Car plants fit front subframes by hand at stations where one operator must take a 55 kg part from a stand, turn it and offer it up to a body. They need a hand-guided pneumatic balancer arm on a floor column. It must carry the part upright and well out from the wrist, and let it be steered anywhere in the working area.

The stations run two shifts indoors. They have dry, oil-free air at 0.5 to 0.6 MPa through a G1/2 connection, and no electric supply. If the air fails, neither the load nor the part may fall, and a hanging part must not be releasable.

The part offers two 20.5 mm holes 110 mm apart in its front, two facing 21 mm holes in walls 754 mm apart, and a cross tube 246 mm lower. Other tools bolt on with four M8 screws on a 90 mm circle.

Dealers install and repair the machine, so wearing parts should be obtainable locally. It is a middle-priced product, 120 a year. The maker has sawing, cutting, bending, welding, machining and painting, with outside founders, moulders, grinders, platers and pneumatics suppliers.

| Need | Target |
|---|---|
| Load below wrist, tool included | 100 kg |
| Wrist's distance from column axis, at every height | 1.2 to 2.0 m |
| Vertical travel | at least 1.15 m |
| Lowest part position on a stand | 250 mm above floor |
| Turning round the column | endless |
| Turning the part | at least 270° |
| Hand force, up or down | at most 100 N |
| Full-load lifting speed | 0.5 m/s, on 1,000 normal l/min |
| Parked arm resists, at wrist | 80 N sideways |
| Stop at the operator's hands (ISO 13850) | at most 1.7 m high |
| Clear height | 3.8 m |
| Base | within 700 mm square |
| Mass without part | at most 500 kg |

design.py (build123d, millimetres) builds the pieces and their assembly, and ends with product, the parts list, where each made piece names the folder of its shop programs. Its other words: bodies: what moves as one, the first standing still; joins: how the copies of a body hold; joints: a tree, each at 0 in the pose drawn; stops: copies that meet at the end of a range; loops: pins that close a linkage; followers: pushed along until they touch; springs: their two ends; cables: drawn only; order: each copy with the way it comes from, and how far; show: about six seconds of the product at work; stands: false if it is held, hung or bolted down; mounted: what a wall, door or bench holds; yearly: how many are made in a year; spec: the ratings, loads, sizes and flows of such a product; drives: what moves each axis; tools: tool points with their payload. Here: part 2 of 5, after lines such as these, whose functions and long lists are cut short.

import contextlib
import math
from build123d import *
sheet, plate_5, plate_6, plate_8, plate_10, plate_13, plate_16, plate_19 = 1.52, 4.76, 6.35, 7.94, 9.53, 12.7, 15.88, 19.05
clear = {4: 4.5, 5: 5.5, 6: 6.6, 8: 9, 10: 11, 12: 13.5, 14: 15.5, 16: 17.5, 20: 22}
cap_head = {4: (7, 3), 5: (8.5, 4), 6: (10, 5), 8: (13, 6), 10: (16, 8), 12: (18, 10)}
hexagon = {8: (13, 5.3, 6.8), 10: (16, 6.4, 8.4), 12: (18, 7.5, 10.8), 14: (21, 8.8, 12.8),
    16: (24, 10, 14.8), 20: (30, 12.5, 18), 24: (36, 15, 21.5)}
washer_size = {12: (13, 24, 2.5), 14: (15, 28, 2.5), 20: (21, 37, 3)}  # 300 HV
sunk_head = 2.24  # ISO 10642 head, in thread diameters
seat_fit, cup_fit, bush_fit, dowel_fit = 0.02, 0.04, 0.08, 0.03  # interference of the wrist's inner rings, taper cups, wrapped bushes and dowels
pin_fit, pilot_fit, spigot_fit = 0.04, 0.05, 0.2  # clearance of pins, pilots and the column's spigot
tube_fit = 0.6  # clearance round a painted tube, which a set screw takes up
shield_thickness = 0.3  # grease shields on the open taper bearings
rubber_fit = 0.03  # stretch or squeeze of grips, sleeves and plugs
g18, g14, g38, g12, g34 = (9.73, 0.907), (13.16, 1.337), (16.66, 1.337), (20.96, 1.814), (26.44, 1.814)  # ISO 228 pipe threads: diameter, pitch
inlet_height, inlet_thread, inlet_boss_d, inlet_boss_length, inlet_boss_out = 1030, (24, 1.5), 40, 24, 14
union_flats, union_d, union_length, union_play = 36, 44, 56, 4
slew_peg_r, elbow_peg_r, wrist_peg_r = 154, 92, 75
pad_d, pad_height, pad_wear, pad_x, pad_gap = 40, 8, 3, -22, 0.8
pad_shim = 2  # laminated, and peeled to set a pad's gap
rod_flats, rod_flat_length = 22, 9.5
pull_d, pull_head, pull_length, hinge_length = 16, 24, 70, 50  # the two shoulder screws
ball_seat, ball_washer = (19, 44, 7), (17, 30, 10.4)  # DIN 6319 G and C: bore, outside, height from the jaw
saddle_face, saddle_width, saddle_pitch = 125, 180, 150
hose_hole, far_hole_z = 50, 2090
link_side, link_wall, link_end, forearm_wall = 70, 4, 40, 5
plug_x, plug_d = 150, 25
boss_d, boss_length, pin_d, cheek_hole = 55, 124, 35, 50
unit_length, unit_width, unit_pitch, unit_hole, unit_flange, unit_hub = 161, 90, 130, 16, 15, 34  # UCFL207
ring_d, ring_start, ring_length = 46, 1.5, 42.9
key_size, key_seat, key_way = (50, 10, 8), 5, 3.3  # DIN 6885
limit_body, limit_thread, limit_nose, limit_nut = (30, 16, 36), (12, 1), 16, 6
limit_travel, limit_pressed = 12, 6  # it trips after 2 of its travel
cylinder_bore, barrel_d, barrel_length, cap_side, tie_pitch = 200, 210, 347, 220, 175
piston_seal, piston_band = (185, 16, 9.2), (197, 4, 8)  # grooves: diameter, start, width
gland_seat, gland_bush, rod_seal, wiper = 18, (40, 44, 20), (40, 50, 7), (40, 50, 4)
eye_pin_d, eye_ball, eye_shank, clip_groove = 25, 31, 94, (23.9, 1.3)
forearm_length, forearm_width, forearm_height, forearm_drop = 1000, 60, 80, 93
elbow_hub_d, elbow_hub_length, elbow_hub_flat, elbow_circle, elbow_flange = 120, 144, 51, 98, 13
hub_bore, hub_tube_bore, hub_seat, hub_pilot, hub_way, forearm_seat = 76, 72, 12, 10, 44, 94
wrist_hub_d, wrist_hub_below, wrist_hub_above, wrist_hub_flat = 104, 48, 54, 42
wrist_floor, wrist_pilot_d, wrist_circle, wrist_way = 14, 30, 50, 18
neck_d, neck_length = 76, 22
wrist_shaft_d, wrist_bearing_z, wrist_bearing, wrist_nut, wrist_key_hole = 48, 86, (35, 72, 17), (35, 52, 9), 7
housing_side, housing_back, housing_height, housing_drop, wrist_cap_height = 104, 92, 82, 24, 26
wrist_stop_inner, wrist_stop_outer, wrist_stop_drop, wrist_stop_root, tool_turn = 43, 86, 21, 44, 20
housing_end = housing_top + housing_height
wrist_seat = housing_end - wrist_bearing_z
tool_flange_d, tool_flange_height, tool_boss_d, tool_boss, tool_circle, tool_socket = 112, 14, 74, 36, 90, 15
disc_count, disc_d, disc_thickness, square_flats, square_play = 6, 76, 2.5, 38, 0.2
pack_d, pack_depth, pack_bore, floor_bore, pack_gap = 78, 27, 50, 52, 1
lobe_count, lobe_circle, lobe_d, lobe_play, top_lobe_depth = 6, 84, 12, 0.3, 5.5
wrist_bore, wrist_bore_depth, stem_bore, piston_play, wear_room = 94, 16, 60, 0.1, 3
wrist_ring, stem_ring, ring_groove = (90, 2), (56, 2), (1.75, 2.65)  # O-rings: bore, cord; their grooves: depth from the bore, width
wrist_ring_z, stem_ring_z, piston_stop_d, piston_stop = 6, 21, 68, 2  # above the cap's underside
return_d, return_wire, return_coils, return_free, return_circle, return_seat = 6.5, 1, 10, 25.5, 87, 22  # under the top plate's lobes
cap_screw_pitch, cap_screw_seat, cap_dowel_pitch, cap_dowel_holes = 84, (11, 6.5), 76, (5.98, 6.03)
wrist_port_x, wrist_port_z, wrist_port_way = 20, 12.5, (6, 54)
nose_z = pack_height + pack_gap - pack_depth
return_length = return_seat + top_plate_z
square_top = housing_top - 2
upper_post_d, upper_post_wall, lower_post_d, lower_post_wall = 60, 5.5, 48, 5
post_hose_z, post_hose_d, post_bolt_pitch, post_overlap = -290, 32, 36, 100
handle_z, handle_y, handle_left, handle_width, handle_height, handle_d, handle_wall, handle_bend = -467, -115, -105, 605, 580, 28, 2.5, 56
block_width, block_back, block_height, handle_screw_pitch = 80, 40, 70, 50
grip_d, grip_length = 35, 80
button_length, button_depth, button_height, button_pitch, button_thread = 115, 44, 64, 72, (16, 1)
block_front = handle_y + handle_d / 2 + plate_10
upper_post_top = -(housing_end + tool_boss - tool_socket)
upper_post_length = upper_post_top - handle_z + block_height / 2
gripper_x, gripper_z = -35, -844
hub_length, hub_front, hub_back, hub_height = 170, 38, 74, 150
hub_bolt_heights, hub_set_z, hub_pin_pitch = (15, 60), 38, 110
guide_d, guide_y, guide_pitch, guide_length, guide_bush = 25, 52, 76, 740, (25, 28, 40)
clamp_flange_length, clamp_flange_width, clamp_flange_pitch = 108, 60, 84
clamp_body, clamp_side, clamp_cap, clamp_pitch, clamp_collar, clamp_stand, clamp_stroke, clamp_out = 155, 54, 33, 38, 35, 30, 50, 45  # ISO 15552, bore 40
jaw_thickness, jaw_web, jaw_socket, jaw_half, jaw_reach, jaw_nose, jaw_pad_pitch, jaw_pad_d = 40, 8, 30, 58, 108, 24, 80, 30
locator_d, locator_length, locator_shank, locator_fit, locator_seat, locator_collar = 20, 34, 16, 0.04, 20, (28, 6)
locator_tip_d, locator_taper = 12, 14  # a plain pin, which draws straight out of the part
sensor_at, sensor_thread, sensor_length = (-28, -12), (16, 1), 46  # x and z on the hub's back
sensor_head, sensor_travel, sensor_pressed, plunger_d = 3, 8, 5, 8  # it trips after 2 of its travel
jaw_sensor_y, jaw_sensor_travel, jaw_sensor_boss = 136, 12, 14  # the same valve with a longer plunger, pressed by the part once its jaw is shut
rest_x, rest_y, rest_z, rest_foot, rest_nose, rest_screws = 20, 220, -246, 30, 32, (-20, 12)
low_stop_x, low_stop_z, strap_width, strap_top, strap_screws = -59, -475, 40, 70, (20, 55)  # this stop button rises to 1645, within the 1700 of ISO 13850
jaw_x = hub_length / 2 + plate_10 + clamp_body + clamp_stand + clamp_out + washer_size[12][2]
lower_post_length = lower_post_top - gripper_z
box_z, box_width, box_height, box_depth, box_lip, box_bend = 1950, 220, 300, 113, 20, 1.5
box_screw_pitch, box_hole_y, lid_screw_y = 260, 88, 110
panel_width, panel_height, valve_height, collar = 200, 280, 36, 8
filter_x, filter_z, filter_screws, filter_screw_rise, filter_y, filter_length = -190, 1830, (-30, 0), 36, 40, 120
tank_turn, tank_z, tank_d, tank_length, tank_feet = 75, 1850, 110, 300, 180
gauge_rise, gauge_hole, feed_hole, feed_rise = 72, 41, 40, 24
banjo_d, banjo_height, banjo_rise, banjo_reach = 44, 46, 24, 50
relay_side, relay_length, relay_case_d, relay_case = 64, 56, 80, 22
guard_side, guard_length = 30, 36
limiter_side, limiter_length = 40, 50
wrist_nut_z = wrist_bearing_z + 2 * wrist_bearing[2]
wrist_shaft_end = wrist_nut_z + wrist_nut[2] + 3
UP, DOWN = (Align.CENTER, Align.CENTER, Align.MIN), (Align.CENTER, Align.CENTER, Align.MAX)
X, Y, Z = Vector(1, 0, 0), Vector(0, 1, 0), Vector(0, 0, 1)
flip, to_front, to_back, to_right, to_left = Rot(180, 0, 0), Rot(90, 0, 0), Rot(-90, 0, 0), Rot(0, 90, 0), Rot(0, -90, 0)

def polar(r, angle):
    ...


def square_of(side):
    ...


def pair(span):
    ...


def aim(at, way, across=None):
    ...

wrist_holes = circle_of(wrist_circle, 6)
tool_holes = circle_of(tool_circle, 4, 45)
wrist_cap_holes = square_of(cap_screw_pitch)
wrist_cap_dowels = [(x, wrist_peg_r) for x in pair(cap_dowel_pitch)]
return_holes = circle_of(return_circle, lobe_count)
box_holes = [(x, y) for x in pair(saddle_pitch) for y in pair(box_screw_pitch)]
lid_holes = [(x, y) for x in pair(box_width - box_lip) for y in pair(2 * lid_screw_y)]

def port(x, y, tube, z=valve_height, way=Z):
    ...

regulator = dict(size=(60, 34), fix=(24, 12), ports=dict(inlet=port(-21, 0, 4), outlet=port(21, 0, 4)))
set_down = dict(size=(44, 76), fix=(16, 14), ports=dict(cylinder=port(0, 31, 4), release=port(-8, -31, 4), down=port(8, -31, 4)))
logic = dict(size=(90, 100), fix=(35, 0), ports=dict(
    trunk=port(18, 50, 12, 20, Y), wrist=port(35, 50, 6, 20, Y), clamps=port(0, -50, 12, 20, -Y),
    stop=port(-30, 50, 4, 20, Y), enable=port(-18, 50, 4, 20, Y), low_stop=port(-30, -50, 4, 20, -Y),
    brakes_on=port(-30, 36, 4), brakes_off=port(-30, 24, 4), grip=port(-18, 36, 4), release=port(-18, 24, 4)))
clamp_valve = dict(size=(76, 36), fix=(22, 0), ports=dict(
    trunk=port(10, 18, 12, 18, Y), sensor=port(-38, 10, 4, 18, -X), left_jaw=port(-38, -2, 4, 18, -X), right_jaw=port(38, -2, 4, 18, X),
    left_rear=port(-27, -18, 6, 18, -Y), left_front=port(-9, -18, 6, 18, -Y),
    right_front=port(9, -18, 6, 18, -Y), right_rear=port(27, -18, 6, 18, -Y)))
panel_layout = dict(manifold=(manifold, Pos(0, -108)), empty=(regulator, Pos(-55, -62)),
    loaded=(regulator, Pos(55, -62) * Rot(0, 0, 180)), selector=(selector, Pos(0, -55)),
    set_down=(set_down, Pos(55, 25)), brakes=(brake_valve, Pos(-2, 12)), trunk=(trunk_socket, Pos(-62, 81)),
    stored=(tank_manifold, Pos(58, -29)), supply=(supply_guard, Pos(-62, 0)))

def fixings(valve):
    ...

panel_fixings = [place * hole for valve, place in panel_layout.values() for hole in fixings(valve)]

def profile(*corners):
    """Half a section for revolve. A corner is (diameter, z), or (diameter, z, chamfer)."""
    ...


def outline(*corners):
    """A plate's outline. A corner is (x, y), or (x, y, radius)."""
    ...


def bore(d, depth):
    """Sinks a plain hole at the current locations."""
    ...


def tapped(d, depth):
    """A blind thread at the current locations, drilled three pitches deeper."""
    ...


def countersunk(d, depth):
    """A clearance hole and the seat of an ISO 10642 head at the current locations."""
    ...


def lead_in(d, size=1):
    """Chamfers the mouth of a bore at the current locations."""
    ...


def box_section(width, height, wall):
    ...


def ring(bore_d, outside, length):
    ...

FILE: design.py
def make_forearm():
    with BuildPart() as tube:
        extrude(box_section(forearm_width, forearm_height, forearm_wall).moved(Pos(-elbow_hub_flat, 0, 0)),
            forearm_length - elbow_hub_flat - wrist_hub_flat, dir=-X)
        with Locations(*[aim((x, -forearm_width / 2, 0), -Y) for x in (-plug_x, plug_x - forearm_length)]):
            bore(plug_d, 2 * forearm_wall)
    return tube.part


def make_wrist_hub():
    top = wrist_hub_below + wrist_hub_above
    with BuildPart() as hub:
        revolve(profile((wrist_pilot_d, 0, 1), (wrist_hub_d, 0, 1), (wrist_hub_d, top, 1),
            (hub_bore, top, 1), (hub_bore, wrist_floor), (wrist_pilot_d, wrist_floor)), Axis.Z)
        with Locations(aim((wrist_hub_flat, 0, wrist_hub_below), X, Z)):
            Box(2 * top, wrist_hub_d, 20, align=UP, mode=Mode.SUBTRACT)  # seat of the forearm
            bore(hub_way, wrist_hub_flat)
        with Locations(*wrist_holes):
            Hole(clear[8] / 2)
    return hub.part


def make_wrist_stop():
    wall = wrist_hub_d / 2
    with BuildPart() as stop:
        extrude(outline((wrist_stop_inner, 0), (wrist_stop_inner, -wrist_stop_drop, 2), (wrist_stop_outer, -wrist_stop_drop, 4), (wrist_stop_outer, 0, 8),
            (wall + 10, wrist_stop_root, 4), (wall, wrist_stop_root), (wall, 0)), plate_13)
    return stop.part


def make_wrist_shaft():
    d, thread, end, shoulder = wrist_bearing[0], 2 - wrist_nut_z, -wrist_shaft_end, 2 - wrist_bearing_z
    with BuildPart() as shaft:
        revolve(profile(
            (wrist_way, 6, 2), (wrist_pilot_d - pilot_fit, 6, 1), (wrist_pilot_d - pilot_fit, 0),
            (neck_d, 0, 1), (neck_d, -neck_length, 1), (wrist_shaft_d, -neck_length), (wrist_shaft_d, shoulder, 1),
            (44, shoulder), (44, -wrist_bearing_z), (d + seat_fit, -wrist_bearing_z), (d + seat_fit, thread), (d - 2.4, thread),
            (d - 2.4, thread - 4.15), (d, thread - 4.15), (d, end, 1.2), (wrist_way, end, 1)), Axis.Z)  # M35 x 1.5 at the end
        with BuildSketch(Plane.XY.offset(-square_top)):  # the square that carries the friction discs
            Circle(wrist_shaft_d)
            Rectangle(square_flats, square_flats, mode=Mode.SUBTRACT)
        extrude(amount=square_top - wrist_bearing_z, mode=Mode.SUBTRACT)
        with Locations(*wrist_holes):
            tapped(8, 13)
    return shaft.part


def housing_outline():
    half = housing_side / 2
    return outline((-half, -half, 10), (half, -half, 10), (half, housing_back, 3), (-half, housing_back, 3))


def make_wrist_housing():
    with BuildPart() as housing:
        extrude(housing_outline(), housing_height)
        Hole(floor_bore / 2)
        with Locations(flip):
            bore(wrist_bearing[1], wrist_seat)
            lead_in(wrist_bearing[1])
            with Locations(*tool_holes):
                tapped(8, 19)
        with Locations((0, 0, housing_height)):
            bore(pack_d, pack_depth)
            with PolarLocations(lobe_circle / 2, lobe_count, 180 / lobe_count):
                bore(lobe_d, pack_depth)
            with PolarLocations(lobe_circle / 2, lobe_count):
                bore(lobe_d, top_lobe_depth)  # the top plate lies half a pitch round, on the springs
            with Locations(*return_holes):
                bore(return_d + 0.5, return_seat)
            with Locations(*wrist_cap_holes):
                tapped(6, 18)
            with Locations(*wrist_cap_dowels):
                bore(cap_dowel_holes[0], 10)
        with Locations(aim((0, housing_back, housing_end - wrist_nut_z - wrist_nut[2] / 2), Y)):
            bore(wrist_key_hole, housing_back)  # a key reaches the nut's lock screw here
    return housing.part


wrist_port = aim((wrist_port_x, housing_back, wrist_port_z), Y, -Z)


def make_wrist_cap():
    """The cylinder of the wrist brake."""
    with BuildPart() as cap:
        extrude(housing_outline(), wrist_cap_height)
        Hole(stem_bore / 2)
        with Locations(flip):
            bore(wrist_bore, wrist_bore_depth)
            lead_in(wrist_bore)
            with Locations((0, 0, -wrist_bore_depth)):
                lead_in(stem_bore)
        with Locations(*[Pos(x, y) * flip for x, y in wrist_cap_dowels]):
            bore(cap_dowel_holes[1], 10)
        with Locations(*[(x, y, wrist_cap_height) for x, y in wrist_cap_holes]):
            bore(clear[6], wrist_cap_height)
            bore(*cap_screw_seat)
        with Locations((0, wrist_peg_r)):
            Hole(6)  # M12
        with Locations(wrist_port):
            bore(g18[0], 8)  # G1/8
            bore(8.8, 11)
            bore(*wrist_port_way)
    return cap.part


def ring_seat(bore_d, z):
    """The corners of an O-ring's groove in the wrist piston."""
    d, floor, half = bore_d - piston_play, bore_d - 2 * ring_groove[0], ring_groove[1] / 2
    return [(d, z - half), (floor, z - half), (floor, z + half), (d, z + half)]


def make_wrist_piston():
    """Drawn up against the cap, whose underside lies on z = 0."""
    d, stem, crown = wrist_bore - piston_play, stem_bore - piston_play, wrist_bore_depth - piston_stop
    with BuildPart() as piston:
        revolve(profile(
            (pack_bore, nose_z, 0.5), (disc_d, nose_z, 0.5), (disc_d, wear_room), (d, wear_room, 0.5), *ring_seat(wrist_bore, wrist_ring_z),
            (d, crown, 1), (piston_stop_d, crown), (piston_stop_d, wrist_bore_depth), (stem, wrist_bore_depth),
            *ring_seat(stem_bore, stem_ring_z), (stem, wrist_cap_height, 1), (pack_bore, wrist_cap_height, 0.5)), Axis.Z)
    return piston.part


def make_wrist_plate():
    with BuildPart() as plate:
        with BuildSketch() as blank:
            Circle(disc_d / 2)
            with PolarLocations(lobe_circle / 2, lobe_count):
                Circle((lobe_d - lobe_play) / 2)
            fillet([corner for corner in blank.vertices() if Vector(corner).length < pack_d / 2 and abs(corner.Y) > 1], 0.6)
            Circle(pack_bore / 2, mode=Mode.SUBTRACT)
        extrude(amount=sheet)
    return plate.part


def make_wrist_spring():
    return ring(return_d - 2 * return_wire, return_d, return_length)


def make_tool_flange():
    spigot, socket = wrist_seat - 2 * wrist_bearing[2], tool_socket - tool_boss
    with BuildPart() as flange:
        revolve(profile(
            (62, spigot, 0.5), (wrist_bearing[1] - pilot_fit, spigot, 1), (wrist_bearing[1] - pilot_fit, 0),
            (tool_flange_d, 0, 1), (tool_flange_d, -tool_flange_height, 1), (tool_boss_d, -tool_flange_height),
            (tool_boss_d, -tool_boss, 1), (upper_post_d + 0.3, -tool_boss, 1),
            (upper_post_d + 0.3, socket), (40, socket), (40, -5), (62, -5)), Axis.Z)
        with Locations(*tool_holes):
            Hole(clear[8] / 2)
    return flange.part


# ---- Posts and handle ----

def make_upper_post():
    with BuildPart() as post:
        Cylinder(upper_post_d / 2, upper_post_length, align=DOWN)
        Hole(upper_post_d / 2 - upper_post_wall)
        with Locations(*[aim((0, 0, handle_z - upper_post_top + z), Y) for z in pair(post_bolt_pitch)]):
            Hole(clear[10] / 2)
        with Locations(aim((upper_post_d / 2, 0, post_hose_z - upper_post_top), X)):
            bore(post_hose_d, upper_post_d / 2)
        with Locations(aim((0, upper_post_d / 2, handle_z - upper_post_top), Y)):
            bore(clear[8], upper_post_d / 2)  # lets the set screw through to the lower post
    return post.part


lower_post_holes = [*hub_bolt_heights, *[handle_z - gripper_z + z for z in pair(post_bolt_pitch)]]


def make_lower_post():
    with BuildPart() as post:
        Cylinder(lower_post_d / 2, lower_post_length, align=UP)
        Hole(lower_post_d / 2 - lower_post_wall)
        with Locations(*[aim((0, 0, z), Y) for z in lower_post_holes]):
            Hole(clear[10] / 2)
    return post.part


logic_y = -8


def make_handle_block():
    half = block_width / 2
    with BuildPart() as block:
        extrude(outline((-half, block_front, 4), (half, block_front, 4), (half, block_back, 4), (-half, block_back, 4)), block_height / 2, both=True)
        Hole((upper_post_d + tube_fit) / 2)
        with Locations((0, 0, block_height / 2)):
            lead_in(upper_post_d + tube_fit)
        with Locations(*[aim((0, block_back, z), Y) for z in pair(post_bolt_pitch)]):
            bore(clear[10], block_back)
            tapped(10, 94)
        with Locations(aim((0, block_back, 0), Y)):
            bore(8, block_back)  # M8 set screw
        with Locations(*[aim((x, block_front, z), -Y) for x, z in square_of(handle_screw_pitch)]):
            tapped(8, 18)
        with Locations(*[aim((half, logic_y + y, 0), X) for y in pair(2 * logic["fix"][0])]):
            tapped(4, 11)
    return block.part


def make_handle_plate():
    with BuildPart() as plate:
        with BuildSketch():
            RectangleRounded(block_width, block_height + 6, 6)
            with Locations(*square_of(handle_screw_pitch)):
                Circle(clear[8] / 2, mode=Mode.SUBTRACT)
        extrude(amount=plate_10)
    return plate.part


def make_handle():
    with BuildPart() as handle:
        with BuildLine(Plane.XZ) as path:
            FilletPolyline((0, -handle_height), (0, 0), (handle_width, 0), (handle_width, -handle_height), radius=handle_bend)
        with BuildSketch(Plane.XY.offset(-handle_height)):
            Circle(handle_d / 2)
            Circle(handle_d / 2 - handle_wall, mode=Mode.SUBTRACT)
        sweep(path=path.wire())
    return handle.part


def make_button_block():
    with BuildPart() as block:
        with BuildSketch():
            RectangleRounded(button_length, button_depth, 6)
            Circle((handle_d + tube_fit) / 2, mode=Mode.SUBTRACT)
        extrude(amount=button_height / 2, both=True)
        with Locations((0, 0, button_height / 2)):
            lead_in(handle_d + tube_fit)
        with Locations(*[aim((x, -button_depth / 2, 0), -Y) for x in pair(button_pitch)]):
            bore(button_thread[0], 16)  # M16 x 1
            bore(button_thread[0] - button_thread[1], button_depth)
        with Locations(aim((0, -button_depth / 2, 0), -Y)):
            bore(8, button_depth / 2)  # M8 set screw
    return block.part


# ---- Gripper ----

clamp_valve_at = (42, -22)  # on the hub's front


def make_gripper_hub():
    half, post_x = hub_length / 2, -gripper_x
    with BuildPart() as hub:
        extrude(outline((-half, -hub_front, 4), (half, -hub_front, 4), (half, hub_back, 4), (-half, hub_back, 4)), hub_height / 2, both=True)
        with Locations((post_x, 0, hub_height / 2)):
            bore(lower_post_d + tube_fit, hub_height / 2)
            lead_in(lower_post_d + tube_fit)
        with Locations(*[aim((0, guide_y, z), X) for z in pair(guide_pitch)]):
            Hole(guide_d / 2)
        with Locations(*[aim((x, 0, z), (x, 0, 0)) for x in (-half, half) for z in pair(clamp_flange_pitch)]):
            tapped(8, 18)
        with Locations(*[aim((post_x, -hub_front, z), -Y) for z in hub_bolt_heights]):
            bore(clear[10], hub_front)
            tapped(10, 84)
        with Locations(aim((post_x, -hub_front, hub_set_z), -Y)):
            bore(8, hub_front)  # M8 set screw
        with Locations(aim((clamp_valve_at[0], -hub_front, clamp_valve_at[1]), -Y, X)):
            with Locations(*fixings(clamp_valve)):
                tapped(4, 11)
        with Locations(*[aim((low_stop_x, -hub_front, z), -Y) for z in strap_screws]):
            tapped(8, 18)
        with Locations(aim((sensor_at[0], hub_back, sensor_at[1]), Y)):
            bore(sensor_thread[0], 16)  # M16 x 1
            bore(sensor_thread[0] - sensor_thread[1], hub_back + hub_front)
        with Locations(*[Pos(rest_x, y, -hub_height / 2) * flip for y in rest_screws]):
            tapped(8, 18)
        with Locations(*[aim((0, hub_back, z), Y) for z in pair(guide_pitch)]):
            bore(8, hub_back - guide_y)  # M8 set screws
        with Locations(*[aim((x, hub_back, 0), Y) for x in pair(hub_pin_pitch)]):
            bore(locator_shank, locator_seat + 2)
    return hub.part


def make_rest_arm():
    """Drawn in the gripper's y and z. Its pad keeps the hanging part upright."""
    top, seat, nose, half = -hub_height / 2, -hub_height / 2 - rest_foot, rest_y - pad_height - pad_shim, rest_nose / 2
    with BuildPart() as arm:
        extrude(outline((4 - hub_front, top), (4 - hub_front, seat, 4), (rest_screws[1] + 16, seat, 10), (nose - rest_nose, rest_z - half, 10),
            (nose, rest_z - half), (nose, rest_z + half), (nose - half, rest_z + half, 10), (hub_back - 4, top)), plate_19)
        with Locations(*[aim((y, seat, plate_19 / 2), -Y) for y in rest_screws]):
            bore(clear[8], rest_foot)
        with Locations(aim((nose, rest_z, plate_19 / 2), X)):
            tapped(5, 12)
    return arm.part


def make_stop_strap():
    """Drawn about its middle line, at the gripper's heights."""
    half, low = strap_width / 2, low_stop_z - strap_width / 2
    with BuildPart() as strap:
        extrude(outline((-half, low, 8), (half, low, 8), (half, strap_top, 8), (-half, strap_top, 8)), plate_10)
        with Locations(*[(0, z) for z in strap_screws]):
            Hole(clear[8] / 2)
        with Locations((0, low_stop_z)):
            Hole(button_thread[0] / 2)  # M16 x 1
    return strap.part


def make_guide_bar():
    with BuildPart() as bar:
        Cylinder((guide_d - pilot_fit) / 2, guide_length)
        chamfer(bar.edges().filter_by(GeomType.CIRCLE), 1)
    return bar.part


def make_clamp_flange():
    with BuildPart() as flange:
        with BuildSketch():
            RectangleRounded(clamp_flange_length, clamp_flange_width, 6)
            Circle(clamp_collar / 2 + 0.15, mode=Mode.SUBTRACT)
            with GridLocations(clamp_flange_pitch, 0, 2, 1):
                Circle(clear[8] / 2, mode=Mode.SUBTRACT)
        extrude(amount=plate_10)
        with Locations(*[Pos(x, y) * flip for x, y in square_of(clamp_pitch)]):
            countersunk(6, plate_10)
    return flange.part


jaw_side = [(20, -jaw_nose, 10), (jaw_half, guide_y - 20, 20), (jaw_half, jaw_reach + 20, 10), (jaw_sensor_boss, jaw_sensor_y + jaw_sensor_boss, 10)]
jaw_corners = [*jaw_side, *[(-x, y, r) for x, y, r in jaw_side[::-1]]]


def make_clamp_jaw():
    with BuildPart() as jaw:
        extrude(outline(*jaw_corners), jaw_thickness)
        Hole(clear[12] / 2)
        with Locations((0, 0, jaw_thickness)):
            bore(jaw_socket, jaw_thickness - jaw_web)
            with Locations(*[(x, guide_y) for x in pair(guide_pitch)]):
                bore(guide_bush[1], jaw_thickness)
                lead_in(guide_bush[1], 0.5)
            with Locations((0, jaw_reach)):
                bore(locator_shank, locator_seat + 2)
                with GridLocations(jaw_pad_pitch, 0, 2, 1):
                    tapped(5, 12)
            with Locations((0, jaw_sensor_y)):
                bore(sensor_thread[0], 16)  # M16 x 1
                bore(sensor_thread[0] - sensor_thread[1], jaw_thickness)
    return jaw.part


def make_locator():
    flange, height = locator_collar
    with BuildPart() as pin:
        revolve(profile(
            (0, -locator_seat), (locator_shank + locator_fit, -locator_seat, 1), (locator_shank + locator_fit, -2),
            (locator_shank - 1, -2), (locator_shank - 1, 0), (flange, 0, 0.5), (flange, height, 0.5),
            (locator_d, height, 0.6), (locator_d, locator_length - locator_taper), (locator_tip_d, locator_length), (0, locator_length)), Axis.Z)
    return pin.part


# ---- Valve box ----

filter_holes = [(filter_z + filter_screw_rise - box_z, -saddle_face - filter_x - x) for x in filter_screws]  # y and z on the near wall
feed_at = (panel_layout["manifold"][1].position.Y, sheet + plate_5 + feed_rise)  # y and z on the far wall
clinch_hole = {5: 6.4, 6: 8.7}


def make_valve_box():
    out, inner, outer = box_width / 2, box_bend, box_bend + sheet
    side = [(out, 0, outer), (out, box_depth, outer), (out - box_lip, box_depth), (out - box_lip, box_depth - sheet),
        (out - sheet, box_depth - sheet, inner), (out - sheet, sheet, inner)]
    with BuildPart() as box:
        extrude(Plane.XZ * outline(*side, *[(-x, *rest) for x, *rest in side[::-1]]), box_height / 2, both=True)
        with Locations((0, 0, sheet)):
            with Locations(*box_holes):
                bore(clear[6], sheet)
            with Locations((0, box_hole_y)):
                bore(hose_hole + 6, sheet)
        with Locations(*[(x, y, box_depth) for x, y in lid_holes]):
            bore(clinch_hole[5], sheet)
        with Locations(*[aim((out, y, z), X) for y, z in filter_holes]):
            bore(clinch_hole[6], sheet)
        with Locations(aim((-out, *feed_at), -X)):
            bore(feed_hole, sheet)
    return box.part


gauge_at = tuple(panel_layout["set_down"][1].position)[:2]
lid_half = box_height / 2 + 2


def make_box_lid():
    top = box_depth + sheet
    side = [(lid_half, 0), (lid_half + sheet, 0), (lid_half + sheet, top, box_bend + sheet)]
    under = [(-lid_half, box_depth, box_bend), (lid_half, box_depth, box_bend)]
    with BuildPart() as lid:
        extrude(Plane.YZ * outline(*side, *[(-y, *rest) for y, *rest in side[::-1]], *under), box_width / 2, both=True)
        with Locations((0, 0, top)):
            with Locations(*lid_holes):
                bore(clear[5], sheet)
            with Locations(gauge_at):
                bore(gauge_hole, sheet)
    return lid.part


def make_valve_panel():
    with BuildPart() as panel:
        with BuildSketch():
            RectangleRounded(panel_width, panel_height + 8, 6)
            with Locations(*box_holes):
                Circle(clear[6] / 2, mode=Mode.SUBTRACT)
            with Locations((0, box_hole_y)):
                Circle(hose_hole / 2, mode=Mode.SUBTRACT)
            with Locations(*panel_fixings):
                Circle(2, mode=Mode.SUBTRACT)  # M4
        extrude(amount=plate_5)
    return panel.part


# ---- Standard parts ----

def socket(key, z, depth):
    with BuildSketch(Plane.XY.offset(z)) as hole:
        RegularPolygon(key / 2, 6, major_radius=False)
    extrude(hole.sketch, -depth, mode=Mode.SUBTRACT)


def hex_prism(flats, height):
    corner = flats / math.cos(math.radians(30))
    with BuildPart() as prism:
        with BuildSketch():
            RegularPolygon(flats / 2, 6, major_radius=False)
        extrude(amount=height)
        revolve(profile((0, 0), (corner + 0.2, 0), (corner + 0.2, height - 0.06 * flats), (flats - 0.2, height), (0, height)),
            Axis.Z, mode=Mode.INTERSECT)
    return prism.part


def make_cap_screw(d, length):
    head, key = cap_head[d]
    with BuildPart() as screw:
        revolve(profile((0, -length), (d, -length, 0.5), (d, 0), (head, 0), (head, d, d / 12), (0, d)), Axis.Z)
        socket(key, d, 0.55 * d)
    return screw.part


def make_sunk_screw(d, length):
    with BuildPart() as screw:
        revolve(profile((0, -length), (d, -length, 0.5), (d, (1 - sunk_head) * d / 2), (sunk_head * d, 0), (0, 0)), Axis.Z)
        socket(0.6 * d, 0, 0.44 * d)
    return screw.part


def make_button_screw(length):
    with BuildPart() as screw:
        revolve(profile((0, -length), (5, -length, 0.6), (5, 0), (9.5, 0), (9.5, 0.4), (8.6, 1.1), (3.8, 2.75), (0, 2.75)), Axis.Z)
        socket(3, 2.75, 1.6)
    return screw.part


def make_set_screw(d, length):
    with BuildPart() as screw:
        revolve(profile((0, -length), (d, -length, 0.6), (d, 0), (0, 0)), Axis.Z)
        socket(d / 2, 0, 3.9)
    return screw.part


def make_hex_bolt(d, length):
    with BuildPart() as bolt:
        add(hex_prism(*hexagon[d][:2]))
        revolve(profile((0, -length), (d, -length, 0.6), (d, 0), (0, 0)), Axis.Z)
    return bolt.part


def make_shoulder_screw(d, length):
    thread, stud, head, height = {10: (8, 13, 16, 7), 12: (10, 16, 18, 8), 16: (12, 18, pull_head, 11)}[d]
    with BuildPart() as screw:
        revolve(profile((0, -stud), (thread, -stud, 0.6), (thread, 0), (d - 0.04, 0), (d - 0.04, length),
            (head, length), (head, length + height, 0.6), (0, length + height)), Axis.Z)
        socket(d / 2, length + height, 4.2)
    return screw.part


def make_nut(d, height, insert=0):
    flats = hexagon[d][0]
    with BuildPart() as part:
        add(hex_prism(flats, height))
        if insert:
            revolve(profile((0, height), (0.94 * flats, height), (0.8 * flats, height + insert), (0, height + insert)), Axis.Z)
        Hole(d / 2)
    return part.part


def make_washer(d):
    return ring(*washer_size[d])


def make_spherical_washer():
    """Seat and washer as one."""
    (seat_bore, seat_d, seat_height), (bore_d, outside, height) = ball_seat, ball_washer
    with BuildPart() as part:
        revolve(profile((seat_bore, 0), (seat_d, 0), (seat_d, seat_height, 0.5), (outside, seat_height), (outside, height, 0.5),
            (bore_d, height), (bore_d, seat_height - 2), (seat_bore, seat_height - 2)), Axis.Z)
    return part.part


def make_dowel(d, length):
    with BuildPart() as pin:
        Cylinder((d + 0.01) / 2, length, align=UP)  # m6
        chamfer(pin.edges().filter_by(GeomType.CIRCLE), d / 10)
    return pin.part


def make_clinch_nut(d):
    outside, height = {5: (8.7, 2), 6: (11, 4)}[d]
    with BuildPart() as part:
        revolve(profile((d, -0.9), (clinch_hole[d], -0.9), (clinch_hole[d], 0), (outside, 0), (outside, height), (d, height)), Axis.Z)
    return part.part


def make_key():
    with BuildPart() as key:
        with BuildSketch():
            SlotOverall(*key_size[:2])
        extrude(amount=key_size[2])
    return key.part


def make_circlip():
    inner = clip_groove[0] / 2
    with BuildPart() as clip:
        with BuildSketch():
            with Locations((0, 0.6)):
                Circle(inner + 2.4)
            with Locations((-4.1, -inner - 1.4), (4.1, -inner - 1.4)):
                Circle(2.6)
                Circle(1, mode=Mode.SUBTRACT)
            Circle(inner, mode=Mode.SUBTRACT)
            Rectangle(4.2, 2 * inner, align=(Align.CENTER, Align.MAX), mode=Mode.SUBTRACT)
        extrude(amount=1.2)
    return clip.part


def make_lock_nut(d, outside, height):
    with BuildPart() as part:
        revolve(profile((d, 0), (outside - 10, 0), (outside, 3), (outside, height, 0.5), (d, height)), Axis.Z)
        with PolarLocations(outside / 2, 4):
            Box(6, outside / 13, 3 * height, mode=Mode.SUBTRACT)
    return part.part


def make_o_ring(bore_d, cord):
    with BuildPart() as part:
        Torus((bore_d + cord) / 2, cord / 2)
    return part.part


def make_bush(bore_d, outside, length):
    with BuildPart() as part:
        revolve(profile((bore_d + 0.04, 0, 0.3), (outside + bush_fit, 0, 0.4),
            (outside + bush_fit, length, 0.4), (bore_d + 0.04, length, 0.3)), Axis.Z)
    return part.part


def make_lip_seal(d, outside, width):
    """The air side lies on z = 0."""
    case = [(outside - 1.4, 0), (outside + 0.3, 0.1 * width), (outside + 0.3, 0.9 * width),
        (outside - 1.4, width), (outside - 5, width), (outside - 5, 0.28 * width)]
    lip = [(0.3, 0.28), (0.25, 0.42), (0.36, 0.6), (0.36, 0.88), (0.23, 0.95), (0, 0.72), (0.205, 0.28), (0.22, 0)]
    with BuildPart() as seal:
        revolve(profile(*case, *[(d + 2 * a * width, b * width) for a, b in lip]), Axis.Z)
    return seal.part


def make_u_cup(d, outside, height):
    """The heel lies on z = 0, the lips open to +z."""
    corners = [(0.5, 0.55), (0.3, 1), (0.12, 1), (-0.075, 0.82), (0, 0.4), (0, 0), (1, 0), (1, 0.4), (1.075, 0.82), (0.88, 1), (0.7, 1)]
    with BuildPart() as seal:
        revolve(profile(*[(d + a * (outside - d), b * height) for a, b in corners]), Axis.Z)
    return seal.part


def make_wiper():
    d, outside, height = wiper
    with BuildPart() as part:
        revolve(profile((d + 3, 0), (outside + 0.3, 0), (outside + 0.3, height), (d + 4, height), (d + 1, height + 2), (d - 0.6, height + 2)), Axis.Z)
    return part.part


def make_guide_band():
    with BuildPart() as band:
        add(ring(piston_band[0], cylinder_bore - 0.06, piston_band[2] - 0.1))
        Box(cylinder_bore, 4, 30, align=(Align.MIN, Align.CENTER, Align.CENTER), mode=Mode.SUBTRACT)
    return band.part


def make_taper_cup(od, cw, angle, apex, **_):
    slope = math.tan(math.radians(angle))
    with BuildPart() as cup:
        revolve(profile((0.08 - 2 * apex * slope, 0), (od, 0, 1.5), (od, cw), (0.08 + 2 * (cw - apex) * slope, cw)), Axis.Z)
    return cup.part


def make_taper_cone(bore, t, b, roller, n, angle, lean, apex, s, **_):
    half = math.radians(angle - lean)
    slope, long, low, high = math.tan(math.radians(lean) - half), 0.68 * b, t - 0.87 * b, t - 0.19 * b
    d_low, d_high = 2 * (low - apex) * slope + 0.1, 2 * (high - apex) * slope + 0.1
    with BuildPart() as cone:
        revolve(profile((bore, t - b), (d_low + 0.24 * roller, t - b), (d_low + 0.24 * roller, low), (d_low, low),
            (d_high, high), (d_high + 0.7 * roller, high), (d_high + 0.7 * roller, t), (bore, t, 1.5)), Axis.Z)
        with Locations(*[Rot(0, 0, 360 * k / n) * Pos(0, 0, apex) * Rot(0, lean, 0) * Pos(0, 0, s) for k in range(n)]):
            Cone((s - long / 2) * math.tan(half), (s + long / 2) * math.tan(half), long)
    return cone.part


def make_shield(bore, od, t, cw, **_):
    """Clamped on the cone's back; its lip runs on the cup."""
    top = t + shield_thickness
    with BuildPart() as shield:
        revolve(profile((bore + 0.2, t), (od - 3.4, t), (od - 1.2, cw + 0.05), (od - 0.6, cw + 0.05), (od - 3, top), (bore + 0.2, top)), Axis.Z)
    return shield.part


def make_friction_disc():
    with BuildPart() as disc:
        with BuildSketch():
            Circle(disc_d / 2)
            RectangleRounded(square_flats + square_play, square_flats + square_play, 4, mode=Mode.SUBTRACT)
        extrude(amount=disc_thickness)
    return disc.part


def make_wrist_outer_ring():
    _, od, width = wrist_bearing
    with BuildPart() as part:
        revolve(profile((47.1, 1), (61, 1), (61, 0), (od, 0, 1), (od, width, 1), (61, width), (61, width - 1), (47.1, width - 1)), Axis.Z)
    return part.part


def make_wrist_inner_ring():
    d, _, width = wrist_bearing
    with BuildPart() as part:
        revolve(profile((d, 0, 1), (47, 0), (47, width), (d, width, 1)), Axis.Z)
    return part.part


unit_middle, unit_seat, unit_ring, unit_rim = 19, 72, 20, 46.1


def make_unit_housing():
    with BuildPart() as housing:
        end_r = (unit_length - unit_pitch) / 2
        touch = math.degrees(math.acos((unit_width / 2 - end_r) / (unit_pitch / 2)))
        (hub_x, hub_y), (end_x, end_y) = polar(unit_width / 2, touch), polar(end_r, touch)
        quarter = [(unit_pitch / 2 + end_x, end_y), (hub_x, hub_y)]
        half = [*quarter, *[(-x, y) for x, y in quarter[::-1]]]
        with BuildSketch():
            Polygon(*half, *[(x, -y) for x, y in half[::-1]], align=None)
            Circle(unit_width / 2)
            with GridLocations(unit_pitch, 0, 2, 1):
                Circle(end_r)
        extrude(amount=unit_flange)
        fillet(housing.edges().group_by(Axis.Z)[-1], 1.5)
        with Locations((0, 0, unit_flange)):
            Cone(unit_width / 2 - 2, 0.46 * unit_width, unit_hub - unit_flange, align=UP)
        with Locations(Pos(0, 0, (unit_flange + unit_hub) / 2 + 1) * Rot(0, 0, -50) * to_right):  # grease nipple
            Cylinder(3.5, unit_width / 2 + 4, align=UP)
            Cylinder(2.2, unit_width / 2 + 8, align=UP)
        with Locations((0, 0, unit_middle)):
            Sphere(unit_seat / 2 + 0.05, mode=Mode.SUBTRACT)
        Box(unit_seat + 0.1, unit_ring + 0.6, unit_middle, align=UP, mode=Mode.SUBTRACT)  # the insert goes in here, turned on edge
        Cylinder(0.43 * unit_width, 0.7 * unit_flange, mode=Mode.SUBTRACT)
        with GridLocations(unit_pitch, 0, 2, 1):
            Hole(unit_hole / 2)
    return housing.part


def make_unit_outer_ring():
    with BuildPart() as part:
        Sphere(unit_seat / 2)
        Cylinder(unit_seat, unit_ring, mode=Mode.INTERSECT)
        Hole(unit_rim / 2 + 0.05)
        with Locations(*[(0, 0, z) for z in pair(unit_ring)]):
            Cylinder(0.2 * unit_rim + 0.3 * unit_seat, 2.4, mode=Mode.SUBTRACT)  # the seals lie a little deep
    return part.part


def make_unit_inner_ring():
    with BuildPart() as part:
        revolve(profile((pin_d, 0), (unit_rim, 0, 0.6), (unit_rim, ring_length, 0.6), (pin_d, ring_length)), Axis.Z)
        with Locations(*[Rot(0, 0, turn) * Pos(unit_rim / 2, 0, ring_length - 7) * to_right for turn in (-100, 20)]):  # grub screws
            bore(8, 0.8)
            bore(4.2, 3)
    return part.part


eye_ball_d = 42.86


def make_rod_end():
    with BuildPart() as eye:
        with Locations(to_front):
            Cylinder(30, 22)
        fillet(eye.edges().filter_by(GeomType.CIRCLE), 3)
        with Locations((0, 0, -eye_shank)):
            Cylinder(33.5 / 2, eye_shank - 26, align=UP)
            add(hex_prism(36, 12))
            Cylinder(12, 42, align=UP, mode=Mode.SUBTRACT)
        Sphere(eye_ball_d / 2 + 0.03, mode=Mode.SUBTRACT)
    return eye.part


def make_rod_end_ball():
    with BuildPart() as ball:
        Sphere(eye_ball_d / 2)
        Box(50, eye_ball, 50, mode=Mode.INTERSECT)
        with Locations(to_front):
            Hole(eye_pin_d / 2)
    return ball.part


def compact_ports(side, length, port_z, **_):
    return [aim((0, -side / 2, z), -Y, X) for z in (port_z, length - port_z)]


def make_compact_body(bore_d, side, length, pitch, screw, rod, stroke, port_z, **_):
    """The rear face lies on z = 0, the rod leaves at +z, the ports face -y."""
    with BuildPart() as body:
        with BuildSketch():
            RectangleRounded(side, side, 0.1 * side)
            with Locations(*square_of(pitch)):
                Circle(screw / 2 + 0.3, mode=Mode.SUBTRACT)
            with Locations((side / 2, 0), (-side / 2, 0), (0, side / 2)):
                Rectangle(5, 5, mode=Mode.SUBTRACT)  # sensor grooves
        extrude(amount=length)
        with Locations((0, 0, length)):
            bore(rod + 0.1, 20)
        with Locations((0, 0, 16)):
            Cylinder(bore_d / 2, 12 + stroke, align=UP, mode=Mode.SUBTRACT)
        with Locations((0, 0, 16 + 12)):
            Cylinder(rod / 2 + 0.05, length, align=UP, mode=Mode.SUBTRACT)
        with Locations(*compact_ports(side, length, port_z)):
            bore(g18[0], 7.5)
    return body.part


def make_compact_rod(bore_d, length, rod, stand, thread, deep, **_):
    """Drawn in."""
    top = length + stand
    with BuildPart() as part:
        revolve(profile((0, 16), (bore_d - 0.1, 16), (bore_d - 0.1, 28), (rod, 28),
            (rod, top, 0.5), (thread, top), (thread, top - deep - 1), (0, top - deep - 1)), Axis.Z)
        with Locations(*[(x, 0, top) for x in pair(rod_flats + rod)]):
            Box(rod, rod, rod_flat_length, align=DOWN, mode=Mode.SUBTRACT)  # spanner flats
    return part.part


def make_clamp_cylinder():
    """The front face lies on z = 0, the rod leaves at +z, the ports face +y."""
    with BuildPart() as body:
        with BuildSketch(Plane.XY, Plane.XY.offset(clamp_cap - clamp_body)):
            RectangleRounded(clamp_side, clamp_side, 5.4)
        extrude(amount=-clamp_cap)
        with BuildSketch(Plane.XY.offset(-clamp_cap)):
            RectangleRounded(clamp_side - 3, clamp_side - 3, 6.5)
            with PolarLocations(clamp_side / 2 - 1.5, 4):
                Rectangle(6, 5.2, mode=Mode.SUBTRACT)  # sensor grooves
            Circle(20, mode=Mode.SUBTRACT)
        extrude(amount=2 * clamp_cap - clamp_body)
        Cylinder(clamp_collar / 2, 21.3, align=UP)
        with Locations((0, 0, -clamp_body)):
            Cylinder(clamp_collar / 2, 4, align=DOWN)
        Cylinder(8.1, 2 * clamp_cap, mode=Mode.SUBTRACT)
        with Locations(*[Pos(x, y, -clamp_body) * flip for x, y in square_of(clamp_pitch)], *[Pos(x, y) for x, y in square_of(clamp_pitch)]):
            bore(6, 16)
        with Locations(*clamp_ports):
            bore(g14[0], 10)
    return body.part


clamp_ports = [aim((0, clamp_side / 2, z), Y) for z in (clamp_cap / 2 - clamp_body, -clamp_cap / 2)]


def make_clamp_rod():
    """Drawn in."""
    rear, front = clamp_cap - clamp_body, -clamp_cap - clamp_stroke
    with BuildPart() as rod:
        revolve(profile((0, rear), (39.8, rear), (39.8, front), (16, front), (16, clamp_stand),
            (12, clamp_stand), (12, clamp_stand + 24, 0.9), (0, clamp_stand + 24)), Axis.Z)
    return rod.part


def make_pad(d):
    with BuildPart() as part:
        Cylinder(d / 2, pad_height, align=UP)
        chamfer(part.edges().sort_by(Axis.Z)[-1], 1)
        with Locations((0, 0, pad_height)):
            bore(sunk_head * 5 + 0.2, pad_wear)
        with Locations((0, 0, pad_height - pad_wear)):
            countersunk(5, pad_height)
    return part.part


fitting_size = {6: (13, 19, 14, 21), 12: (20, 26, 18, 30)}  # by tube: across flats, straight height, elbow's height and reach
stud_length, check_length = {g18: 6, g14: 7, g38: 8, g12: 12, g34: 12}, 14

def make_fitting(thread, tube, extra=0):
    """A straight push-in fitting; extra makes room for a valve inside it."""
    flats, height = max(fitting_size[tube][0], round(thread[0] + 3)), fitting_size[tube][1] + extra
    with BuildPart() as part:
        add(hex_prism(flats, 5.5))
        revolve(profile((0, -stud_length[thread]), (thread[0], -stud_length[thread], 0.6), (thread[0], 0), (tube + 6, 0),
            (tube + 6, height - 3), (tube + 4, height - 3), (tube + 4, height), (0, height)), Axis.Z)
        Hole(0.37 * tube)
        with Locations((0, 0, height)):
            bore(tube + 0.2, 16)
    return part.part


def make_elbow_fitting(thread, tube):
    """The tube leaves along +x."""
    flats, _, height, reach = fitting_size[tube]
    with BuildPart() as part:
        add(hex_prism(flats, 5.5))
        revolve(profile((0, -stud_length[thread]), (thread[0], -stud_length[thread], 0.6), (thread[0], 0),
            (tube + 5, 0), (tube + 5, height + tube / 2 + 4, 2), (0, height + tube / 2 + 4)), Axis.Z)
        with Locations(Pos(0, 0, height) * to_right):
            Cylinder(tube / 2 + 2.2, reach, align=UP)
        with Locations((0, 0, height)):
            bore(0.7 * tube, 2 * height)
        with Locations(Pos(reach, 0, height) * to_right):
            bore(0.6 * tube, reach)
            bore(tube + 0.2, 16)
    return part.part


def make_silencer(thread):
    d, long = thread[0], 1.2 * thread[0]
    with BuildPart() as part:
        add(hex_prism(round(d + 3), 4))
        revolve(profile((0, -stud_length[thread]), (d, -stud_length[thread], 0.6), (d, 4), (0.7 * d, long), (0, long)), Axis.Z)
        with Locations((0, 0, long - 2)):
            bore(d / 2, 2 * long)
    return part.part


inlet_depth = inlet_boss_length + 14


def make_air_inlet():
    d = inlet_thread[0]
    with BuildPart() as part:
        add(hex_prism(30, 20))
        revolve(profile((0, -inlet_depth), (19, -inlet_depth), (19, -inlet_boss_length), (d, -inlet_boss_length, 0.8), (d, 0), (0, 0)), Axis.Z)
        Hole(6.1)
        with Locations((0, 0, 20)):
            bore(g12[0], 14)  # G1/2
    return part.part


def make_union_rotor():
    with BuildPart() as rotor:
        add(hex_prism(22, 10))
        revolve(profile((0, -10), (g38[0], -10, 0.8), (g38[0], 10), (17, 10), (17, 20), (32, 20), (32, 30), (17, 30), (17, 40), (0, 40)), Axis.Z)
        Hole(4.5)
        socket(10, 40, 10)  # it is screwed in by a key through the housing's port
    return rotor.part


def make_union_housing():
    end = 12 + union_length
    with BuildPart() as housing:
        revolve(profile((17.04, 12), (union_d, 12, 1), (union_d, end, 1), (20, end), (20, end + collar), (12.2, end + collar),
            (12.2, 40), (17.04, 40), (17.04, 30.02), (32.04, 30.02), (32.04, 19.98), (17.04, 19.98)), Axis.Z)
        with Locations(*[(0, y, end) for y in pair(union_flats + 10)]):
            Box(union_d, 10, union_length, align=DOWN, mode=Mode.SUBTRACT)
    return housing.part


def push_in_ports(ports):
    for place, tube in ports.values():
        with Locations(place):
            Cylinder(tube / 2 + 3, collar, align=UP)
        with Locations(place * Pos(0, 0, collar)):
            bore(tube + 0.2, 16)


def make_valve(size, fix, ports):
    """A body-ported valve, standing on z = 0."""
    with BuildPart() as body:
        with BuildSketch():
            RectangleRounded(*size, 3)
            with Locations(fix, (-fix[0], -fix[1])):
                Circle(clear[4] / 2, mode=Mode.SUBTRACT)
        extrude(amount=valve_height)
        push_in_ports(ports)
    return body.part


def make_regulator():
    with BuildPart() as body:
        add(make_valve(**regulator))
        revolve(profile((0, valve_height), (20, valve_height), (20, 44), (26, 44), (24, 58, 1), (0, 58)), Axis.Z)  # setting knob
    return body.part


def make_set_down_valve():
    with BuildPart() as body:
        add(make_valve(**set_down))
        with Locations((0, 0, valve_height)):
            Cylinder(11, gauge_rise - valve_height, align=UP)
        with Locations((0, 0, gauge_rise)):
            bore(g18[0], 11)
    return body.part


main_bore = 19
blocking_ports = dict(pilot=port(2 - banjo_d / 2, 0, 4, 14, -X), sense=port(2 - banjo_d / 2, 0, 4, 34, -X))
relay_seat = aim((0, banjo_reach, banjo_rise), Y, X)


def make_blocking_valve():
    """A banjo on the cylinder's port; the relay is screwed on its side stud."""
    stud = stud_length[g34]
    with BuildPart() as body:
        revolve(profile((0, -stud), (g34[0], -stud, 0.8), (g34[0], 0), (banjo_d, 0), (banjo_d, banjo_height, 2), (0, banjo_height)), Axis.Z)
        with Locations((0, 0, banjo_height)):
            add(hex_prism(32, 8))
        with Locations(relay_seat):
            Cylinder(17, banjo_reach, align=DOWN)
            Cylinder(g34[0] / 2, stud, align=UP)
        push_in_ports(blocking_ports)
        with Locations((0, 0, banjo_rise + main_bore / 2 + 2)):
            bore(main_bore + 1, banjo_reach + stud)
        with Locations(relay_seat * Pos(0, 0, stud)):
            bore(main_bore, banjo_reach + stud)
    return body.part


relay_pilot = Pos(0, 0, relay_length + relay_case)
relay_inlet, relay_exhaust = (aim(Vector(0, 0, relay_length / 2) + way * relay_side / 2, way) for way in (Y, X))


def make_relay():
    """Its outlet lies on z = 0."""
    with BuildPart() as body:
        with BuildSketch():
            RectangleRounded(relay_side, relay_side, 8)
        extrude(amount=relay_length)
        revolve(profile((0, relay_length), (relay_case_d, relay_length, 1), (relay_case_d, relay_length + 12, 2),
            (30, relay_length + relay_case), (0, relay_length + relay_case)), Axis.Z)  # diaphragm case
        with Locations(relay_pilot):
            bore(g18[0], 8)
        for place, size in ((flip, g34), (relay_exhaust, g34), (relay_inlet, g38)):
            with Locations(place):
                bore(size[0], 14)
                bore(size[0] - 7, relay_side / 2)
    return body.part


guard_ports = dict(pilot=port(0, 0, 4, guard_length), stop_in=port(-guard_side / 2, 0, 4, 22, -X), stop_out=port(-guard_side / 2, 0, 4, 10, -X))


def make_pilot_guard():
    """Its stud points down from z = 0, into the relay's pilot port."""
    with BuildPart() as body:
        with BuildSketch():
            RectangleRounded(guard_side, guard_side, 3)
        extrude(amount=guard_length)
        Cylinder(g18[0] / 2, stud_length[g18], align=DOWN)
        push_in_ports(guard_ports)
        Hole(1.25)
    return body.part


def make_limiter():
    """Its stud points down from z = 0, into the relay's inlet."""
    with BuildPart() as body:
        with BuildSketch():
            RectangleRounded(limiter_side, limiter_side, 5)
        extrude(amount=limiter_length)
        Cylinder(g38[0] / 2, stud_length[g38], align=DOWN)
        with Locations((0, 0, limiter_length)):
            bore(g38[0], 14)
        Hole(4.5)
    return body.part


plunger_seat = -6  # a plunger's collar rests here when it is free


def plunger_room(nose, travel):
    with Locations((0, 0, nose)):
        bore(plunger_d + 0.06, nose - plunger_seat)
    with Locations((0, 0, plunger_seat)):
        bore(plunger_d + 3, travel + 3)


def make_sensor(travel):
    """A cartridge, whose head seats on z = 0."""
    d, tail = sensor_thread[0], -sensor_length
    with BuildPart() as body:
        add(hex_prism(19, sensor_head))
        revolve(profile((0, tail), (10, tail), (10, tail + 6), (14, tail + 6), (14, -12), (d, -12, 0.5), (d, 0), (0, 0)), Axis.Z)
        plunger_room(sensor_head, travel)
        with Locations(Pos(0, 0, tail) * flip):
            bore(4.2, 16)
    return body.part


limit_ports = dict(inlet=port(-7, 0, 4, -limit_body[2], -Z), outlet=port(7, 0, 4, -limit_body[2], -Z))


def make_limit_valve():
    """Its shoulder lies on z = 0."""
    with BuildPart() as body:
        with BuildSketch():
            RectangleRounded(*limit_body[:2], 3)
        extrude(amount=-limit_body[2])
        revolve(profile((0, 0), (limit_thread[0], 0), (limit_thread[0], limit_nose, 0.5), (0, limit_nose)), Axis.Z)
        plunger_room(limit_nose, limit_travel)
        push_in_ports(limit_ports)
    return body.part


def make_plunger(nose, travel, pressed):
    tip, flange = nose + travel - pressed, plunger_seat - pressed
    with BuildPart() as part:
        revolve(profile((0, flange - 3), (plunger_d + 2.9, flange - 3), (plunger_d + 2.9, flange), (plunger_d, flange), (plunger_d, tip, 1.5), (0, tip)), Axis.Z)
    return part.part


dump_side, dump_length = 44, 56
dump_inlet = aim((0, dump_side / 2, dump_length / 2), Y)


def make_dump_valve():
    """Its outlet's stud points down from z = 0; the mushroom stands on its far end."""
    stud = stud_length[g12]
    with BuildPart() as body:
        with BuildSketch():
            RectangleRounded(dump_side, dump_side, 5)
        extrude(amount=dump_length)
        Cylinder(g12[0] / 2, stud, align=DOWN)
        with Locations((0, 0, dump_length)):
            add(hex_prism(24, 5))
        revolve(profile(*[(d, dump_length + z) for d, z in [(0, 0), *button_collar]]), Axis.Z)
        with Locations(dump_inlet):
            bore(g12[0], 14)  # G1/2 for the shop's air line
            bore(13, dump_side / 2)
        with Locations((0, 0, dump_length / 2 + 7)):
            bore(13, dump_length)
    return body.part


def make_gauge():
    with BuildPart() as case:
        revolve(profile((0, -8), (g18[0], -8, 0.5), (g18[0], 0), (0, 0)), Axis.Z)
        Box(14, 14, 8, align=UP)
        revolve(profile((0, 8), (37, 8, 1.5), (37, 28), (39, 28), (39, 34, 0.6), (32, 34), (32, 29.5), (34, 29.5), (34, 29), (0, 29)), Axis.Z)
    return case.part


def make_gauge_dial():
    with BuildPart() as dial:
        with BuildSketch(Plane.XY.offset(29)):
            Circle(16.9)
            with PolarLocations(14.4, 11, -45, 270, endpoint=True):
                Rectangle(2.4, 0.5, mode=Mode.SUBTRACT)
            with Locations(Rot(0, 0, 140)):
                Rectangle(12, 0.9, align=(Align.MIN, Align.CENTER), mode=Mode.SUBTRACT)
        extrude(amount=0.5)
    return dial.part


module_pitch, module_side, module_height, bowl_length = 60, 53, 44, 150
filter_ports = [aim((x, -filter_y, 0), (x, 0, 0), -Z) for x in pair(filter_length)]
bowl_seats, bowl_thread = [Pos(x, -filter_y, -module_height / 2) * flip for x in pair(module_pitch)], (42, 1.5)
filter_gauge = aim((module_pitch / 2, -filter_y - module_side / 2, 0), -Y, X)


def make_filter_head():
    """Mist separator and filter regulator on one bracket, whose back lies on y = 0."""
    with BuildPart() as head:
        with Locations(*[(x, -filter_y) for x in pair(module_pitch)]):
            Box(module_side, module_side, module_height)
        fillet(head.edges().filter_by(Axis.Z), 8)
        with Locations((0, -filter_y)):
            Box(filter_length, 34, 34)
        Box(12, filter_y, 30, align=(Align.CENTER, Align.MAX, Align.CENTER))
        with Locations((sum(filter_screws) / 2, 0, 15)):
            Box(66, 4, 62, align=(Align.CENTER, Align.MAX, Align.CENTER))
        with Locations((module_pitch / 2, -filter_y, module_height / 2)):
            Cone(19, 16, 42, align=UP)  # setting knob
        with Locations(*[aim((x, -4, filter_screw_rise), -Y) for x in filter_screws]):
            bore(clear[6], 4)
        with Locations(*filter_ports):
            bore(g38[0], 11)
        with Locations(*bowl_seats):
            bore(bowl_thread[0], 8)
        with Locations(filter_gauge):
            bore(g18[0], 11)
    return head.part


def make_filter_bowl():
    with BuildPart() as bowl:
        revolve(profile((38, 7), (bowl_thread[0], 7), (bowl_thread[0], 0), (48, 0), (48, -20), (44, -22), (44, 20 - bowl_length, 10),
            (14, 20 - bowl_length), (14, -bowl_length), (0, -bowl_length), (0, 30 - bowl_length), (38, 30 - bowl_length)), Axis.Z)
    return bowl.part


tank_x = saddle_face + 5 + tank_d / 2


def make_reservoir():
    """Stands on z, its feet on x = saddle_face."""
    half = tank_length / 2
    with BuildPart() as tank:
        with Locations((tank_x, 0)):
            Cylinder(tank_d / 2, tank_length - 16)
            fillet(tank.edges().filter_by(GeomType.CIRCLE), 35)
            Cylinder(14, tank_length)
        with Locations(*[(saddle_face, 0, z) for z in pair(tank_feet)]):
            Box(4, saddle_width, 24, align=(Align.MIN, Align.CENTER, Align.CENTER))
            Box(14, 50, 24, align=(Align.MIN, Align.CENTER, Align.CENTER))
        with Locations(aim((tank_x + 30, 0, 12 - half), -Z)):
            Cylinder(6, 44)  # drain cock
        with Locations((tank_x, 0)):
            Cylinder(tank_d / 2 - 2, tank_length - 76, mode=Mode.SUBTRACT)
            Hole(g38[0] / 2)
        with Locations(*[aim((saddle_face + 4, y, z), X) for y in pair(saddle_pitch) for z in pair(tank_feet)]):
            bore(clear[6], 4)
    return tank.part


button_tail = button_depth + 6
button_collar = [(22, 0), (22, 9), (12, 9), (12, 7), (15, 7), (15, 2), (0, 2)]


def make_button_valve():
    with BuildPart() as body:
        add(hex_prism(24, 5))
        revolve(profile((0, -button_tail), (10, -button_tail), (10, -button_depth), (14, -button_depth), (14, -12),
            (button_thread[0], -12, 0.5), (button_thread[0], 0), *button_collar), Axis.Z)
        with Locations(Pos(0, 0, -button_tail) * flip):
            bore(4.2, 16)
    return body.part


def make_button(d, height):
    with BuildPart() as part:
        revolve(profile((0, 5), (14.9, 5), (14.9, 7), (11.9, 7), (11.9, 12), (d, 12), (d, 12 + height, 2), (0, 12 + height)), Axis.Z)
    return part.part


def make_grip():
    inside = handle_d * (1 - rubber_fit)
    with BuildPart() as grip:
        revolve(profile((0, -5), (grip_d + 3, -5, 3), (grip_d + 3, 10), (grip_d, 25),
            (grip_d - 2, grip_length - 5), (inside, grip_length - 5), (inside, 0), (0, 0)), Axis.Z)
    return grip.part


def make_plug(hole, head):
    stem = hole * (1 + rubber_fit)
    with BuildPart() as part:
        revolve(profile((0, 2.5), (head, 2.5, 1), (head, 0), (stem, 0), (stem, -9, 1.5), (hole - 8, -9), (hole - 8, 0), (0, 0)), Axis.Z)
    return part.part


def make_grommet(d, inside, wall, lip=2):
    rim = d + 2 * lip
    with BuildPart() as part:
        revolve(profile((inside, 1.8), (rim, 1.8, 0.6), (rim, 0), (d, 0), (d, -wall),
            (rim, -wall), (rim, -wall - 1.8, 0.6), (inside, -wall - 1.8)), Axis.Z)
    return part.part


def make_tube_grommet(d, inside, tube_d, wall, blind=False):
    """As it lies in the curved wall of a tube along z, its hole along +x; a blind one is closed by its outer skin."""
    with BuildPart() as way:
        with Locations(to_right):
            Cylinder(inside / 2, tube_d, align=UP)
        if blind:
            Cylinder(tube_d / 2 - 0.2, 2 * d, mode=Mode.INTERSECT)
    with BuildPart() as rim:
        Cylinder(tube_d / 2, 2 * d)
        Hole(tube_d / 2 - wall)
        with Locations(to_right):
            Hole(d / 2)
    with BuildPart() as part:
        with Locations(to_right):
            Cylinder(d / 2 + 2, tube_d, align=UP)
        Cylinder(tube_d / 2 + 1.8, 2 * d, mode=Mode.INTERSECT)
        Cylinder(tube_d / 2 - wall - 1.8, 2 * d, mode=Mode.SUBTRACT)
        add([rim.part, way.part], mode=Mode.SUBTRACT)
    return part.part


# ---- The part that the gripper holds, in the gripper's x and z ----

subframe_rails = [(-810, 400), (-760, 410), (-680, 330), (-660, 250), (-520, 140), (-460, 70), (-360, 45), (210, 55),
    (210, 220), (280, 240), (340, 100), (440, 70), (450, -40), (370, -60), (470, -240), (510, -530),
                  (450, -530), (420, -280), (260, -45), (-340, -60), (-420, -120), (-510, -250), (-530, -360), (-520, -590),
                  (-580, -580), (-590, -320), (-530, -130), (-620, -70), (-600, 40), (-540, 100), (-690, 250), (-810, 350)]
subframe_flange = [(-820, 410), (-760, 440), (-660, 310), (-500, 130), (-350, 40), (170, 50), (180, 270), (350, 280), (400, 380),
    (450, 350), (480, 100), (470, -40), (380, -60), (490, -240), (530, -550), (440, -600), (190, -625),
                   (-40, -640), (-500, -640), (-620, -600), (-640, -240), (-560, -120), (-650, -60), (-700, 130), (-830, 200), (-720, 220)]
subframe_window = [(400, -555), (390, -290), (240, -40), (-340, -55), (-510, -280),
    (-515, -480), (-370, -480), (-360, -590), (-40, -595), (190, -580)]
subframe_bars = [([(-800, 190), (-865, 210), (-870, 490)], 18), ([(-780, 420), (-760, 470), (-330, 500), (280, 520), (420, 520), (420, 340)], 26),
                 ([(-530, -230), (-420, -250), (-330, -270), (-210, -230), (-80, -240), (80, -250)], 22),
                 ([(-330, -270), (-240, -45)], 14), ([(-520, 130), (-380, 180), (-360, 240)], 30),
                 ([(490, -280), (620, -290)], 18), ([(500, -410), (610, -420)], 18)]
tower_x = jaw_x + jaw_thickness + pad_shim + pad_height
hang_hole, hang_wall = locator_d + 0.5, 5  # the two holes by which it hangs
hang_drop = (hang_hole - locator_d) / 2 - 0.01
